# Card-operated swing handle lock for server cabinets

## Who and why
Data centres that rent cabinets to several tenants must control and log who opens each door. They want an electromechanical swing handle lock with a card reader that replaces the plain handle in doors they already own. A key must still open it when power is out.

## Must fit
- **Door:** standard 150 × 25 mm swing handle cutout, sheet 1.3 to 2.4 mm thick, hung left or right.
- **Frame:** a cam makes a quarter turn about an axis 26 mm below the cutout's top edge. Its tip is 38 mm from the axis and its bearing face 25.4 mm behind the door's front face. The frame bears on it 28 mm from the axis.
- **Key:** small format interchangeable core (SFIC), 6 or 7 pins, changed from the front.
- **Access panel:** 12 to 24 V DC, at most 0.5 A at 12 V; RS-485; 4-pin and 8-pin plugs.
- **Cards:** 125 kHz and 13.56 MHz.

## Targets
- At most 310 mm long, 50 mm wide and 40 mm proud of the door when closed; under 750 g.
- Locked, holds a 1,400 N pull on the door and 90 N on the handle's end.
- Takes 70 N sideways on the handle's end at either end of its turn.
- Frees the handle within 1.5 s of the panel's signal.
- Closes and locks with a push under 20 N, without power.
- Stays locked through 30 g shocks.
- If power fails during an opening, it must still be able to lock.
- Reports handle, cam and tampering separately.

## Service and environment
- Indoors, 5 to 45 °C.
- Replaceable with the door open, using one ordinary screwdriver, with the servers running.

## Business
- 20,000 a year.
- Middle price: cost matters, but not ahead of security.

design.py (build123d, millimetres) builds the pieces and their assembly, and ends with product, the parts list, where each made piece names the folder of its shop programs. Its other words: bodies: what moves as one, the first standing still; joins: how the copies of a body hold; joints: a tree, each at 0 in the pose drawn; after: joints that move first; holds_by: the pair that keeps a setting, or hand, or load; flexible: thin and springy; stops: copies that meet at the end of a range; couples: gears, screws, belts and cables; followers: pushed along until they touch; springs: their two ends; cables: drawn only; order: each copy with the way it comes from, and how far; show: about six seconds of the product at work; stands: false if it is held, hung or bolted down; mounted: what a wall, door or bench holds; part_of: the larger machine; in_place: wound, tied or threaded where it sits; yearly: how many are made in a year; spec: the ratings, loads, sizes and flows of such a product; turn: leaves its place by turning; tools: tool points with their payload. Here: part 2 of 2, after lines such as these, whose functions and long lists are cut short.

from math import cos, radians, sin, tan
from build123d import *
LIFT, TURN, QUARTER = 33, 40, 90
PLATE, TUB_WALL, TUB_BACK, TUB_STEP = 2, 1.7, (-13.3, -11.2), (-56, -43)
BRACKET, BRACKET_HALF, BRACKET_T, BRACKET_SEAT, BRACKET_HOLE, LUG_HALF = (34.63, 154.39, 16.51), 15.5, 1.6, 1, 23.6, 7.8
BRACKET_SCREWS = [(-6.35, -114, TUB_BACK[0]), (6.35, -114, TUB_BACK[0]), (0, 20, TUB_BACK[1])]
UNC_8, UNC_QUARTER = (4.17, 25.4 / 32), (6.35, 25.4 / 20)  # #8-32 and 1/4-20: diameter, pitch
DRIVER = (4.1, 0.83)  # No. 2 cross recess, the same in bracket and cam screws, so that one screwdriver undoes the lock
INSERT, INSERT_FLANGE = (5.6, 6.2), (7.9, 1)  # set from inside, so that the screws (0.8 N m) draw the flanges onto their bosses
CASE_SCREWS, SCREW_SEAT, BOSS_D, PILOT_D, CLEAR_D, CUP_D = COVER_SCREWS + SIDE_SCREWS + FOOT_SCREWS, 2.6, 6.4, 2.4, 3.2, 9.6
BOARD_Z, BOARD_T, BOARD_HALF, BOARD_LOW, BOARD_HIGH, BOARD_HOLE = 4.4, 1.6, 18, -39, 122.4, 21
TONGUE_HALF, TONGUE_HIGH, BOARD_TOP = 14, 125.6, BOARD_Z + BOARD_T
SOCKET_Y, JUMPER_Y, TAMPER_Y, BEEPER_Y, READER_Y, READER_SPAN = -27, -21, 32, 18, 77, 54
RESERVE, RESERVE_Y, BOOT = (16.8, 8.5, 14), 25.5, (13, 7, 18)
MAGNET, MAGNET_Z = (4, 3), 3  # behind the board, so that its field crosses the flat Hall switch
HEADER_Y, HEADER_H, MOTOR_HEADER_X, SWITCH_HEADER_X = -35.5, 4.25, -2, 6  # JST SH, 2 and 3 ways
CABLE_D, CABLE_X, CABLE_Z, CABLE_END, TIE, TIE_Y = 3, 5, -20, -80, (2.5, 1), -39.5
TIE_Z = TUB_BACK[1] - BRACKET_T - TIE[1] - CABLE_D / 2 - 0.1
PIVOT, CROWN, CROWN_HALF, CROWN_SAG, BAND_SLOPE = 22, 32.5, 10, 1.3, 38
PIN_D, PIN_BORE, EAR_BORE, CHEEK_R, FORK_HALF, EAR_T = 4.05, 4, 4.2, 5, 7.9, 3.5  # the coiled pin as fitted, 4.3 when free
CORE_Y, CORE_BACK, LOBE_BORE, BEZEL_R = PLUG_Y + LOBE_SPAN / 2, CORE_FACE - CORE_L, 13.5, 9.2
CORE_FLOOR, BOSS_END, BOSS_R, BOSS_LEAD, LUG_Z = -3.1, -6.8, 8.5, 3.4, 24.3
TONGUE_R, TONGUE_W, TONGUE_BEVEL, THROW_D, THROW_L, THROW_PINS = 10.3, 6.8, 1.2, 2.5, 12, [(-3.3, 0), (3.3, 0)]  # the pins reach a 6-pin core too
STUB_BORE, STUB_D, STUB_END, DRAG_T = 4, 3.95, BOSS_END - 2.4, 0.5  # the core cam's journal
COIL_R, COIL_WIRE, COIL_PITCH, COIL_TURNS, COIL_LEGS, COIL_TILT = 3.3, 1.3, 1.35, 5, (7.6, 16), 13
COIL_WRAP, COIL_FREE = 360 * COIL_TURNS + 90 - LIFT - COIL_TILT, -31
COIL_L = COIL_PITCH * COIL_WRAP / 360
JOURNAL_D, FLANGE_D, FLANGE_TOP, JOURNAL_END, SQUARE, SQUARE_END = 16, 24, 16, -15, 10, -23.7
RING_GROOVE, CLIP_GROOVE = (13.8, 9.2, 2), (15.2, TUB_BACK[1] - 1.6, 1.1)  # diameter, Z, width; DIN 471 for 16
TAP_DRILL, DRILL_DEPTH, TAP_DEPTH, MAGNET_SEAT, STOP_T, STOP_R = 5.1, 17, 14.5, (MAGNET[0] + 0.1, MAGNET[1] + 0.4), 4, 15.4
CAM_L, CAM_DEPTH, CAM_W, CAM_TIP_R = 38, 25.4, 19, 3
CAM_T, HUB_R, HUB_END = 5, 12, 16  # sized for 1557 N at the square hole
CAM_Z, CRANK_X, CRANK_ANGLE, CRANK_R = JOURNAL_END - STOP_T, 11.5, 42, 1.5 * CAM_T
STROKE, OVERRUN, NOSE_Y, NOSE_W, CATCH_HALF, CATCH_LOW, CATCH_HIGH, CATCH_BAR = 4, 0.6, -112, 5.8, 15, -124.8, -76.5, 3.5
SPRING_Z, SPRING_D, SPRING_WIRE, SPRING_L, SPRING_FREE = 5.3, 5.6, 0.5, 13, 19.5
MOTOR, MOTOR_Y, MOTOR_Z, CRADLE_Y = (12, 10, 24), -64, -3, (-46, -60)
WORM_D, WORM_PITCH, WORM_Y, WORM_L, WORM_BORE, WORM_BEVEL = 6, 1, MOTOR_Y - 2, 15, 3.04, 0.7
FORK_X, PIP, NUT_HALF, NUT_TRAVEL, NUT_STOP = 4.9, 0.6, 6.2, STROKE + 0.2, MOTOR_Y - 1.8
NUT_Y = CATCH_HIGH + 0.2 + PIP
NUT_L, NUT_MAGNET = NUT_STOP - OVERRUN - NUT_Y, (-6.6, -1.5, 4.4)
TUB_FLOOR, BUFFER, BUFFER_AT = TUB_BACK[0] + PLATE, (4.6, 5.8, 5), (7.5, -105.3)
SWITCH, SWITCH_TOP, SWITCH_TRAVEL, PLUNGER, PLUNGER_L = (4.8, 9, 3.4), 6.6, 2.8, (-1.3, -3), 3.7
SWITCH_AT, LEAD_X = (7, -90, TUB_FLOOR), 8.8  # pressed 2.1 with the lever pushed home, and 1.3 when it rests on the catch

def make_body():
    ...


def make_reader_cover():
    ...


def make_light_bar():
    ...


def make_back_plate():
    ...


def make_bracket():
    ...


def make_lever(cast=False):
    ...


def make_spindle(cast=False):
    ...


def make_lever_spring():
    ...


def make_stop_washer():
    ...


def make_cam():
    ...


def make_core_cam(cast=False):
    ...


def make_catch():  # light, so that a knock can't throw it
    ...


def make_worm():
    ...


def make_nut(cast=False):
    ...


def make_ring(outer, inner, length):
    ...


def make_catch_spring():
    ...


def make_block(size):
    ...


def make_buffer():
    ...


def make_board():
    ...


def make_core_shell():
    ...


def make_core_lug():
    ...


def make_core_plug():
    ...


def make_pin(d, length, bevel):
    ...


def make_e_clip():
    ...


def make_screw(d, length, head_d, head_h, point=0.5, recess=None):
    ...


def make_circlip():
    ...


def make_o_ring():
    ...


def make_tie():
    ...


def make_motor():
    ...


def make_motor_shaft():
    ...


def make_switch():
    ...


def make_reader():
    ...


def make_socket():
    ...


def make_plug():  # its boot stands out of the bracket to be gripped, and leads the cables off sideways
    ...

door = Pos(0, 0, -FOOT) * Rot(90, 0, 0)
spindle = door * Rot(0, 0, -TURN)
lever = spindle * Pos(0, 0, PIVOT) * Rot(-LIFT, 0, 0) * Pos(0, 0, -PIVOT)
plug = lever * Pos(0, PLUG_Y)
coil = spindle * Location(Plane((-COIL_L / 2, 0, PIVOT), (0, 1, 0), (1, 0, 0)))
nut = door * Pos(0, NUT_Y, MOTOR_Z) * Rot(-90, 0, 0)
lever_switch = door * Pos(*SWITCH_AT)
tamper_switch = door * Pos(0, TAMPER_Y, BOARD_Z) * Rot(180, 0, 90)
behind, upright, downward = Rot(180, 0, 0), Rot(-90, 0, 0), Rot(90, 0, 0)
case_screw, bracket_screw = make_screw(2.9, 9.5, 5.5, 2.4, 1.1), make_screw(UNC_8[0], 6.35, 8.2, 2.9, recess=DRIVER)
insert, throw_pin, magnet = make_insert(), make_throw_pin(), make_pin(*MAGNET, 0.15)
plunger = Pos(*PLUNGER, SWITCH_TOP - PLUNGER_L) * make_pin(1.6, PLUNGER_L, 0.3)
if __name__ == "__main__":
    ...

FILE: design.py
    assembly = Compound(children=[
        door * make_body(),  # Body-1
        door * make_reader_cover(),  # Reader cover-1
        door * make_light_bar(),  # Light bar-1
        door * make_back_plate(),  # Back plate-1
        door * make_bracket(),  # Bracket-1
        *[door * Pos(x, y, SCREW_SEAT) * behind * case_screw for x, y in CASE_SCREWS],  # Case screw
        *[door * Pos(*at) * insert for at in BRACKET_SCREWS],  # Insert
        *[door * Pos(x, y, z - BRACKET_SEAT) * behind * bracket_screw for x, y, z in BRACKET_SCREWS],  # Bracket screw

        door * Pos(0, 0, BOARD_Z) * make_board(),  # Main board-1
        door * Pos(0, READER_Y, BOARD_TOP) * make_reader(),  # Reader module-1
        door * Pos(0, RESERVE_Y, BOARD_TOP) * make_block(RESERVE),  # Reserve capacitor-1
        door * Pos(0, SOCKET_Y, BOARD_Z) * behind * make_socket(),  # Interface socket-1
        door * Pos(0, SOCKET_Y, BOARD_Z - 1.5) * behind * make_plug(),  # Interface plug-1
        door * Pos(-CABLE_X, CABLE_END, CABLE_Z) * downward * make_block((7, 7, 14)),  # Lock plug-1
        door * Pos(CABLE_X, CABLE_END, CABLE_Z) * downward * make_block((11, 7, 14)),  # Reader plug-1
        door * Pos(0, TIE_Y, TIE_Z) * make_tie(),  # Cable tie-1
        tamper_switch * make_switch(),  # Tamper switch-1
        tamper_switch * plunger,  # Tamper plunger-1
        lever_switch * make_switch(),  # Lever switch-1
        lever_switch * plunger,  # Switch plunger-1
        door * Pos(*BUFFER_AT, TUB_FLOOR) * make_buffer(),  # Buffer-1
        door * Pos(0, MOTOR_Y, MOTOR_Z) * downward * make_motor(),  # Motor-1
        door * Pos(0, MOTOR_Y, MOTOR_Z) * downward * make_motor_shaft(),  # Motor shaft-1
        door * Pos(0, WORM_Y, MOTOR_Z) * upright * make_worm(),  # Worm-1
        nut * make_nut(),  # Nut-1
        door * make_catch(),  # Catch-1
        door * Pos(0, CATCH_LOW, SPRING_Z) * downward * make_catch_spring(),  # Catch spring-1
        spindle * make_spindle(),  # Spindle-1
        spindle * Pos(0, 0, RING_GROOVE[1] + RING_GROOVE[2] / 2) * make_o_ring(),  # O-ring-1
        spindle * Pos(JOURNAL_D / 2 - MAGNET_SEAT[1], 0, MAGNET_Z) * Rot(0, 90, 0) * magnet,  # Magnet-1
        nut * Pos(*NUT_MAGNET) * magnet,  # Magnet-2
        spindle * Pos(0, 0, TUB_BACK[1] - 0.6) * make_ring(22.5, JOURNAL_D + 0.5, 0.6),  # Wave washer-1
        spindle * Pos(0, 0, CLIP_GROOVE[1]) * make_circlip(),  # Circlip-1
        spindle * Pos(0, 0, CAM_Z) * make_stop_washer(),  # Stop washer-1
        spindle * make_cam(),  # Cam-1
        spindle * Pos(0, 0, CAM_Z - CAM_T) * behind * make_screw(UNC_QUARTER[0], 12.7, 14.5, 3.7, recess=DRIVER),  # Cam screw-1
        coil * make_lever_spring(),  # Lever spring-1
        lever * make_lever(),  # Lever-1
        lever * Pos(-12, 0, PIVOT) * Rot(0, 90, 0) * make_pin(PIN_D, 24, 0.4),  # Pivot pin-1
        lever * make_core_shell(),  # Key core-1
        lever * make_core_lug(),  # Core lug-1
        plug * make_core_plug(),  # Core plug-1
        plug * make_core_cam(),  # Core cam-1
        plug * Pos(Z=BOSS_END - DRAG_T) * make_ring(8, STUB_BORE + 0.2, DRAG_T),  # Drag washer-1
        plug * Pos(Z=BOSS_END - DRAG_T - 0.6) * make_e_clip(),  # E-clip-1
        *[plug * Pos(x, y, CORE_FLOOR + 0.2) * throw_pin for x, y in THROW_PINS],  # Throw pin
    ])


def at(place, *point):
    return list((place * Pos(*point)).position)


def way(place, *direction):
    return list((place * Pos(*direction)).position - place.position)


def made(folder, material, finish, **more):
    return {"folder": folder, "material": material, "finish": finish, **more}


def thread(size, male, z0, z1):
    return [{"male": male, "d": size[0], "pitch": size[1], "from": [0, 0, z0], "to": [0, 0, z1]}]


def copies(name, count):
    return [f"{name}-{k + 1}" for k in range(count)]


def lead(d, finish, *stations):
    return {"d": d, "finish": finish, "through": [["frame", at(door, *point), way(door, *heading)] for point, heading in stations]}


BLACK, FRONT, REAR = "#4b494e", [0, -1, 0], [0, 1, 0]
CORE, GEAR_MOTOR, DETECTOR = "SFIC key core, 7 pins", "gear motor 12 x 10 x 24, 75:1, 5 V 1 W 220 rpm, stalls at 60 N mm and 0.5 A", "detector switch 30 V 0.1 A, travel 2.8"
RELEASE, RUN_ON, KEY_TURN = 360 * NUT_TRAVEL / WORM_PITCH, 360 * OVERRUN / WORM_PITCH, 190
SHUT = {"turn": -TURN, "worm": RELEASE}

product = {
    "name": "Electromechanical swing handle lock for a server cabinet",
    "yearly": 20000,
    "pieces": {  # all zinc is the alloy ZA-8, yield 290 MPa
        "Body": made("body", "PA6-GF30 V0", BLACK + " plastic"),
        "Reader cover": made("reader_cover", "PC-ABS V0", BLACK + " plastic"),
        "Light bar": made("light_bar", "PC", "#19c85a plastic"),  # clear, and green only when lit
        "Back plate": made("back_plate", "PA6-GF30 V0", "black plastic"),
        "Bracket": made("bracket", "zinc", "black paint"),
        "Main board": made("main_board", "FR4", "green plastic"),
        "Buffer": made("buffer", "rubber EPDM", "light grey rubber"),
        "Worm": made("worm", "brass C360", "brass", threads=thread((WORM_D, WORM_PITCH), True, 0, -WORM_L)),
        "Nut": made("nut", "acetal (POM)", "white plastic", threads=thread((WORM_D, WORM_PITCH), False, 0, NUT_L)),
        "Catch": made("catch", "PBT-GF30", "#3a383e plastic"),
        "Catch spring": made("catch_spring", "stainless steel 304", "stainless steel"),
        "Spindle": made("spindle", "zinc", "black paint", threads=thread(UNC_QUARTER, False, SQUARE_END, SQUARE_END + TAP_DEPTH)),
        "Stop washer": made("stop_washer", "structural steel S355", "zinc steel"),
        "Cam": made("cam", "steel C45", "zinc steel"),
        "Lever spring": made("lever_spring", "spring steel", "blackened steel"),
        "Lever": made("lever", "zinc", BLACK + " paint"),
        "Core cam": made("core_cam", "zinc", "nickel"),
        "Case screw": {"bought": "TAPPING 2.9x9.5"},
        "Insert": {"bought": "flanged, knurled heat-set insert #8-32 x 7.2, closed end, blackened", "material": "brass", "finish": "blackened steel", "threads": thread(UNC_8, False, 0, INSERT[1])},  # drawn at the size of its hole; the knurl is 6.3
        "Bracket screw": {"bought": "pan head screw #8-32 x 1/4 with locking patch", "material": "steel", "finish": "zinc steel", "threads": thread(UNC_8, True, 0, -6.35)},
        "Cam screw": {"bought": "truss head screw 1/4-20 x 1/2, grade 5, with No. 2 cross recess and locking patch", "material": "steel", "finish": "zinc steel", "threads": thread(UNC_QUARTER, True, 0, -12.7)},
        "Reader module": {"bought": "card reader module 125 kHz and 13.56 MHz, 5 V 0.5 W", "finish": "black plastic", "grams": 10},

        "Reserve capacitor": {"bought": "supercapacitor 0.47 F 5.5 V, 0.5 ohm", "finish": "blue plastic", "grams": 2.4},  # it relocks the catch if the supply fails
        "Interface socket": {"bought": "socket 2 x 6, pitch 2, 2 A", "finish": "black plastic", "grams": 1},

        "Interface plug": {"bought": "cable plug 2 x 6, pitch 2, 2 A, with angled boot", "finish": "black plastic", "grams": 3},
        "Lock plug": {"bought": "cable plug, 4 pins", "finish": "black plastic", "grams": 1},
        "Reader plug": {"bought": "cable plug, 8 pins", "finish": "black plastic", "grams": 2},
        "Cable tie": {"bought": "cable tie 2.5 x 100", "material": "PA6", "finish": "black plastic", "flexible": True},
        "Tamper switch": {"bought": DETECTOR, "finish": "grey plastic", "grams": 0.3},
        "Tamper plunger": {"bought": DETECTOR, "finish": "white plastic", "grams": 0.02},
        "Lever switch": {"bought": DETECTOR, "finish": "grey plastic", "grams": 0.3},
        "Switch plunger": {"bought": DETECTOR, "finish": "grey plastic", "grams": 0.02},
        "Motor": {"bought": GEAR_MOTOR, "material": "steel", "finish": "zinc steel", "grams": 9},
        "Motor shaft": {"bought": GEAR_MOTOR, "material": "steel", "finish": "stainless steel", "grams": 1},
        "O-ring": {"bought": "ORING 13.5x1.5", "material": "rubber NBR"},
        "Magnet": {"bought": "MAGNET 4x3"},
        "Wave washer": {"bought": "wave washer 16.5 x 22.5 x 0.3, free height 1.2, 65 N", "material": "spring steel", "finish": "blackened steel", "flexible": True},  # drawn as a ring of its fitted height
        "Circlip": {"bought": "circlip DIN 471 16 x 1", "material": "spring steel", "finish": "blackened steel", "flexible": True},
        "Drag washer": {"bought": "wave washer 4.2 x 8 x 0.15, free height 0.9, 15 N", "material": "spring steel", "finish": "blackened steel", "flexible": True},  # it keeps the core cam where a drawn core left it; a ring of its fitted height
        "E-clip": {"bought": "DIN6799 3.2", "flexible": True},
        "Pivot pin": {"bought": "coiled spring pin ISO 8750 4 x 24", "material": "spring steel", "finish": "blackened steel"},
        "Throw pin": {"bought": "knurled pin 2.5 x 12, knurl 2.6 x 3, cone point", "material": "steel", "finish": "zinc steel"},  # the knurl is drawn smooth
        "Key core": {"bought": CORE, "material": "brass", "finish": "#e4e4e4 paint"},  # satin chrome
        "Core lug": {"bought": CORE, "material": "brass", "finish": "brass"},
        "Core plug": {"bought": CORE, "material": "brass", "finish": "#e4e4e4 paint"},  # satin chrome
    },
    "bodies": {
        "frame": ["Body-1"],
        "spindle": ["Spindle-1", "O-ring-1", "Magnet-1", "Wave washer-1", "Circlip-1", "Stop washer-1", "Cam-1", "Cam screw-1", "Lever spring-1"],
        "lever": ["Lever-1", "Pivot pin-1", "Key core-1"],
        "lug": ["Core lug-1"],
        "plug": ["Core plug-1", "Core cam-1", *copies("Throw pin", 2), "Drag washer-1", "E-clip-1"],
        "worm": ["Worm-1", "Motor shaft-1"],
        "nut": ["Nut-1", "Magnet-2"],
        "catch": ["Catch-1"],
        "switch plunger": ["Switch plunger-1"],
        "tamper plunger": ["Tamper plunger-1"],
    },
    "joins": [
        *[[name, "Back plate-1", "press"] for name in copies("Insert", 3)],  # melted in
        *[[name, "Main board-1", "solder"] for name in ("Reader module-1", "Reserve capacitor-1", "Interface socket-1", "Tamper switch-1")],
        *[[name, "Core cam-1", "press"] for name in copies("Throw pin", 2)],
        ["Buffer-1", "Back plate-1", "glue"],
        *[[name, "Back plate-1", "press"] for name in ("Lever switch-1", "Motor-1", "Main board-1")],  # on crush ribs, drawn as plain faces
        ["Light bar-1", "Reader cover-1", "glue"],
        ["Interface plug-1", "Interface socket-1", "press"],  # held by its contacts and a friction latch, and unplugged by hand
        ["Cable tie-1", "Bracket-1", "tie"],
        ["Magnet-1", "Spindle-1", "glue"],
        ["Magnet-2", "Nut-1", "press"],
        ["Circlip-1", "Spindle-1", "snap"],
        ["E-clip-1", "Core cam-1", "snap"],
        ["Pivot pin-1", "Lever-1", "press"],
        ["Worm-1", "Motor shaft-1", "glue"],  # retaining compound, which keys on the flat; no press load reaches the gearbox
    ],
    "joints": [
        {"name": "turn", "type": "hinge", "on": "frame", "moves": "spindle", "at": at(door, 0, 0, 0), "axis": REAR, "range": [-TURN, QUARTER - TURN],
         "holds_by": ["Wave washer-1", "Back plate-1"]},  # with the stop washer turned over, the quarter turn goes the other way
        {"name": "lift", "type": "hinge", "on": "spindle", "moves": "lever", "at": at(spindle, 0, 0, PIVOT), "axis": way(spindle, -1, 0, 0), "range": [-LIFT, 0], "after": SHUT},
        {"name": "key", "type": "hinge", "on": "lever", "moves": "plug", "at": at(plug, 0, 0, 0), "axis": way(plug, 0, 0, -1), "range": [0, KEY_TURN],
         "holds_by": ["Core plug-1", "Key core-1"]},  # the pins lock the plug at 0; the key is left out
        {"name": "control key", "type": "slide", "on": "lever", "moves": "lug", "at": at(lever, 0, CORE_Y, LUG_Z), "axis": way(lever, 1, 0, 0), "range": [0, 2.4],
         "holds_by": ["Core lug-1", "Key core-1"]},  # the lug really swings 15 degrees about the plug
        {"name": "worm", "type": "hinge", "on": "frame", "moves": "worm", "at": at(door, 0, MOTOR_Y, MOTOR_Z), "axis": [0, 0, 1], "range": [-RUN_ON, RELEASE + RUN_ON]},
        {"name": "nut", "type": "slide", "on": "frame", "moves": "nut", "at": at(door, 0, NUT_Y, MOTOR_Z), "axis": [0, 0, -1], "range": [-OVERRUN, NUT_TRAVEL + OVERRUN]},
        {"name": "catch", "type": "slide", "on": "frame", "moves": "catch", "at": at(door, 0, NOSE_Y, SPRING_Z), "axis": [0, 0, -1], "range": [0, STROKE + OVERRUN]},
        {"name": "lever switch", "type": "slide", "on": "frame", "moves": "switch plunger", "at": at(lever_switch, *PLUNGER, SWITCH[2]), "axis": REAR, "range": [0, SWITCH_TRAVEL]},
        {"name": "tamper", "type": "slide", "on": "frame", "moves": "tamper plunger", "at": at(tamper_switch, *PLUNGER, SWITCH[2]), "axis": FRONT, "range": [0, SWITCH_TRAVEL]},  # the door presses it in by 2.2
    ],
    "stops": [
        {"joint": "turn", "at": -TURN, "between": ["Stop washer-1", "Bracket-1"]},
        {"joint": "turn", "at": QUARTER - TURN, "between": ["Stop washer-1", "Bracket-1"]},
        {"joint": "lift", "at": 0, "between": ["Lever-1", "Spindle-1"]},
        {"joint": "lift", "at": -LIFT, "between": ["Lever-1", "Body-1"]},
        *[{"joint": "key", "at": end, "between": ["Core cam-1", "Lever-1"]} for end in (0, KEY_TURN)],
        *[{"joint": "nut", "at": end, "between": ["Nut-1", "Back plate-1"]} for end in (-OVERRUN, NUT_TRAVEL + OVERRUN)],
        *[{"joint": "catch", "at": end, "between": ["Catch-1", "Back plate-1"]} for end in (0, STROKE + OVERRUN)],
    ],
    "couples": [{"follows": "nut", "drive": "worm", "ratio": WORM_PITCH / 360, "between": ["Nut-1", "Worm-1"]}],
    "followers": [
        {"joint": "catch", "between": ["Catch-1", "Nut-1", "Core cam-1"], "toward": -1},
        {"joint": "lever switch", "between": ["Switch plunger-1", "Lever-1"], "toward": -1},
    ],
    "springs": [
        {"copy": "Catch spring-1", "from": ["frame", at(door, 0, CATCH_LOW - SPRING_L, SPRING_Z)], "to": ["catch", at(door, 0, CATCH_LOW, SPRING_Z)]},
        {"copy": "Lever spring-1", "from": ["spindle", at(coil, COIL_R, -COIL_LEGS[0], 0)],
         "to": ["lever", at(coil * Rot(0, 0, COIL_WRAP), COIL_R, COIL_LEGS[1], COIL_L)]},
    ],
    "cables": [  # the inner leads end in plugs, and have slack to be plugged before the board is laid in
        *[lead(0.8, colour, ((MOTOR_HEADER_X + side, MOTOR_Y + MOTOR[2], MOTOR_Z), (0, 1, 0)), ((MOTOR_HEADER_X + side / 2, HEADER_Y, BOARD_Z), (0, 0, 1)))
          for side, colour in ((-1, "red plastic"), (1, "black plastic"))],
        *[lead(0.8, "black plastic", ((LEAD_X, SWITCH_AT[1] + SWITCH[1] / 2, TUB_FLOOR + z), (0, 1, 0)), ((LEAD_X + 0.4, CRADLE_Y[1], TUB_FLOOR + z), (0, 1, 0)),
               ((LEAD_X + 0.4, CRADLE_Y[0] + 2, z - 7), (0, 2, 1)), ((SWITCH_HEADER_X + side, HEADER_Y, BOARD_Z), (0, 0, 1))) for z, side in ((1.8, -1), (0.8, 1))],
        *[lead(CABLE_D, "black rubber", ((side * CABLE_D, SOCKET_Y - BOOT[1] / 2, TIE_Z), (0, -1, 0)), ((side * CABLE_D, TIE_Y, TIE_Z), (0, -1, 0)),
               ((side * CABLE_X, TUB_STEP[0], CABLE_Z), (0, -1, 0)), ((side * CABLE_X, CABLE_END, CABLE_Z), (0, -1, 0))) for side in (-1, 1)],
    ],
    "order": [  # all the works go into the back plate, which lies open side up, and are tested there before the body is put over them
        {"put": ["Back plate-1"]},
        {"put": copies("Insert", 3), "from": FRONT, "travel": 25},
        {"put": ["Buffer-1"], "from": FRONT, "travel": 25},
        {"put": ["Lever switch-1", "Switch plunger-1"], "from": FRONT, "travel": 25},
        {"group": "runner", "steps": [{"put": ["Nut-1"]}, {"put": ["Magnet-2"], "from": [0, 0, 1], "travel": 10}]},
        {"group": "drive", "steps": [
            {"put": ["Motor-1", "Motor shaft-1"]},
            {"put": ["Worm-1"], "from": [0, 0, -1], "travel": 12},
            {"put": ["@runner"], "from": [0, 0, -1], "travel": 18}]},
        {"put": ["@drive"], "from": FRONT, "travel": 25},
        {"put": ["Catch-1"], "from": FRONT, "travel": 20},
        {"put": ["Catch spring-1"], "from": FRONT, "travel": 15},
        {"group": "electronics", "steps": [
            {"put": ["Main board-1"]},
            {"put": ["Reader module-1", "Reserve capacitor-1"], "from": FRONT, "travel": 10},
            {"put": ["Interface socket-1"], "from": REAR, "travel": 10},
            {"put": ["Tamper switch-1", "Tamper plunger-1"], "from": REAR, "travel": 10}]},
        {"put": ["@electronics"], "from": FRONT, "travel": 20},
        {"put": ["Body-1"], "from": FRONT, "travel": 40},
        {"group": "cover", "steps": [{"put": ["Reader cover-1"]}, {"put": ["Light bar-1"], "from": REAR, "travel": 35}]},
        {"put": ["@cover"], "from": FRONT, "travel": 35},
        {"put": copies("Case screw", 8), "from": REAR, "travel": 30},
        {"group": "throw", "steps": [{"put": ["Core cam-1"]}, {"put": copies("Throw pin", 2), "from": way(lever, 0, 0, 1), "travel": 10}]},
        {"group": "arm", "steps": [
            {"put": ["Lever-1"]},
            {"put": ["@throw"], "turn": {"at": at(plug, 0, 0, 0), "axis": way(plug, 0, 0, -1), "angle": 180}, "from": way(lever, 0, 0, 1), "travel": 45},
            {"put": ["Drag washer-1"], "from": way(lever, 0, 0, -1), "travel": 10},
            {"put": ["E-clip-1"], "from": way(lever, 0, -1, 0), "travel": 10}]},
        {"group": "handle", "steps": [
            {"put": ["Spindle-1"]},
            {"put": ["Magnet-1"], "from": way(spindle, 1, 0, 0), "travel": 10},
            {"put": ["O-ring-1"], "from": REAR, "travel": 35},
            {"put": ["Lever spring-1"], "from": FRONT, "travel": 20},
            {"put": ["@arm"], "from": way(lever, 0, 0, 1), "travel": 30},
            {"put": ["Pivot pin-1"], "from": way(spindle, 1, 0, 0), "travel": 30}]},  # it drives out a pointed slave pin, which has lined up cheeks, ears and coil
        {"put": ["@handle"], "from": FRONT, "travel": 55},
        {"put": ["Wave washer-1"], "from": REAR, "travel": 15},
        {"put": ["Circlip-1"], "from": REAR, "travel": 15},
        {"put": ["Interface plug-1"], "from": REAR, "travel": 25},
        {"put": ["Bracket-1"], "from": REAR, "travel": 25},
        {"put": copies("Bracket screw", 3), "from": REAR, "travel": 15},
        {"put": ["Lock plug-1", "Reader plug-1"], "from": REAR, "travel": 25},
        {"put": ["Cable tie-1"], "in_place": "tied"},
        {"put": ["Stop washer-1"], "from": REAR, "travel": 15},
        {"put": ["Cam-1"], "from": REAR, "travel": 15},
        {"put": ["Cam screw-1"], "from": REAR, "travel": 25},
        {"put": ["Key core-1", "Core plug-1"], "from": way(lever, 0, 0, 1), "travel": 40},
        {"put": ["Core lug-1"], "from": way(lever, -1, 0, 0), "travel": 15},
    ],
    "show": [
        {"move": {"turn": -TURN}, "seconds": 0.8},
        {"move": {"lift": -LIFT}, "seconds": 1},
        {"light": True, "seconds": 0.6},
        {"move": {"worm": RELEASE}, "seconds": 1.1, "steady": True},
        {"move": {"lift": 0}, "seconds": 0.8},
        {"move": {"turn": QUARTER - TURN, "worm": 0}, "seconds": 1.3},
        {"move": {"turn": 0}, "seconds": 0.8},
    ],
    "stands": False,
    "mounted": ["Body-1"],  # the door is clamped between body and bracket
    "part_of": "server cabinet door",
    "spec": {
        "volts": 12, "watts": 1.2, "grams": 640,
        "mates": [["Back plate-1", "swing handle cutout 150 x 25"], ["Lever-1", "SFIC key core"], ["Spindle-1", "1/4-20"]],
        "swap": {"pull": FRONT, "grip": "Lever-1", "tools": True, "undo": ["Cam screw-1", *copies("Bracket screw", 3)]},  # it is first tilted 4 degrees and lifted off its hooks
        "work": [{"drive": "worm", "by": "motor", "out": "catch", "travel": STROKE, "newtons": 20, "rated": 20}],
        "loads": [{"on": "Cam-1", "newtons": 1557, "way": REAR, "at": at(spindle, CAM_L - 10, 0, -CAM_DEPTH)}, {"joint": "turn", "newton_metres": 11},
                  {"joint": "lift", "newtons": 100}],
    },
}
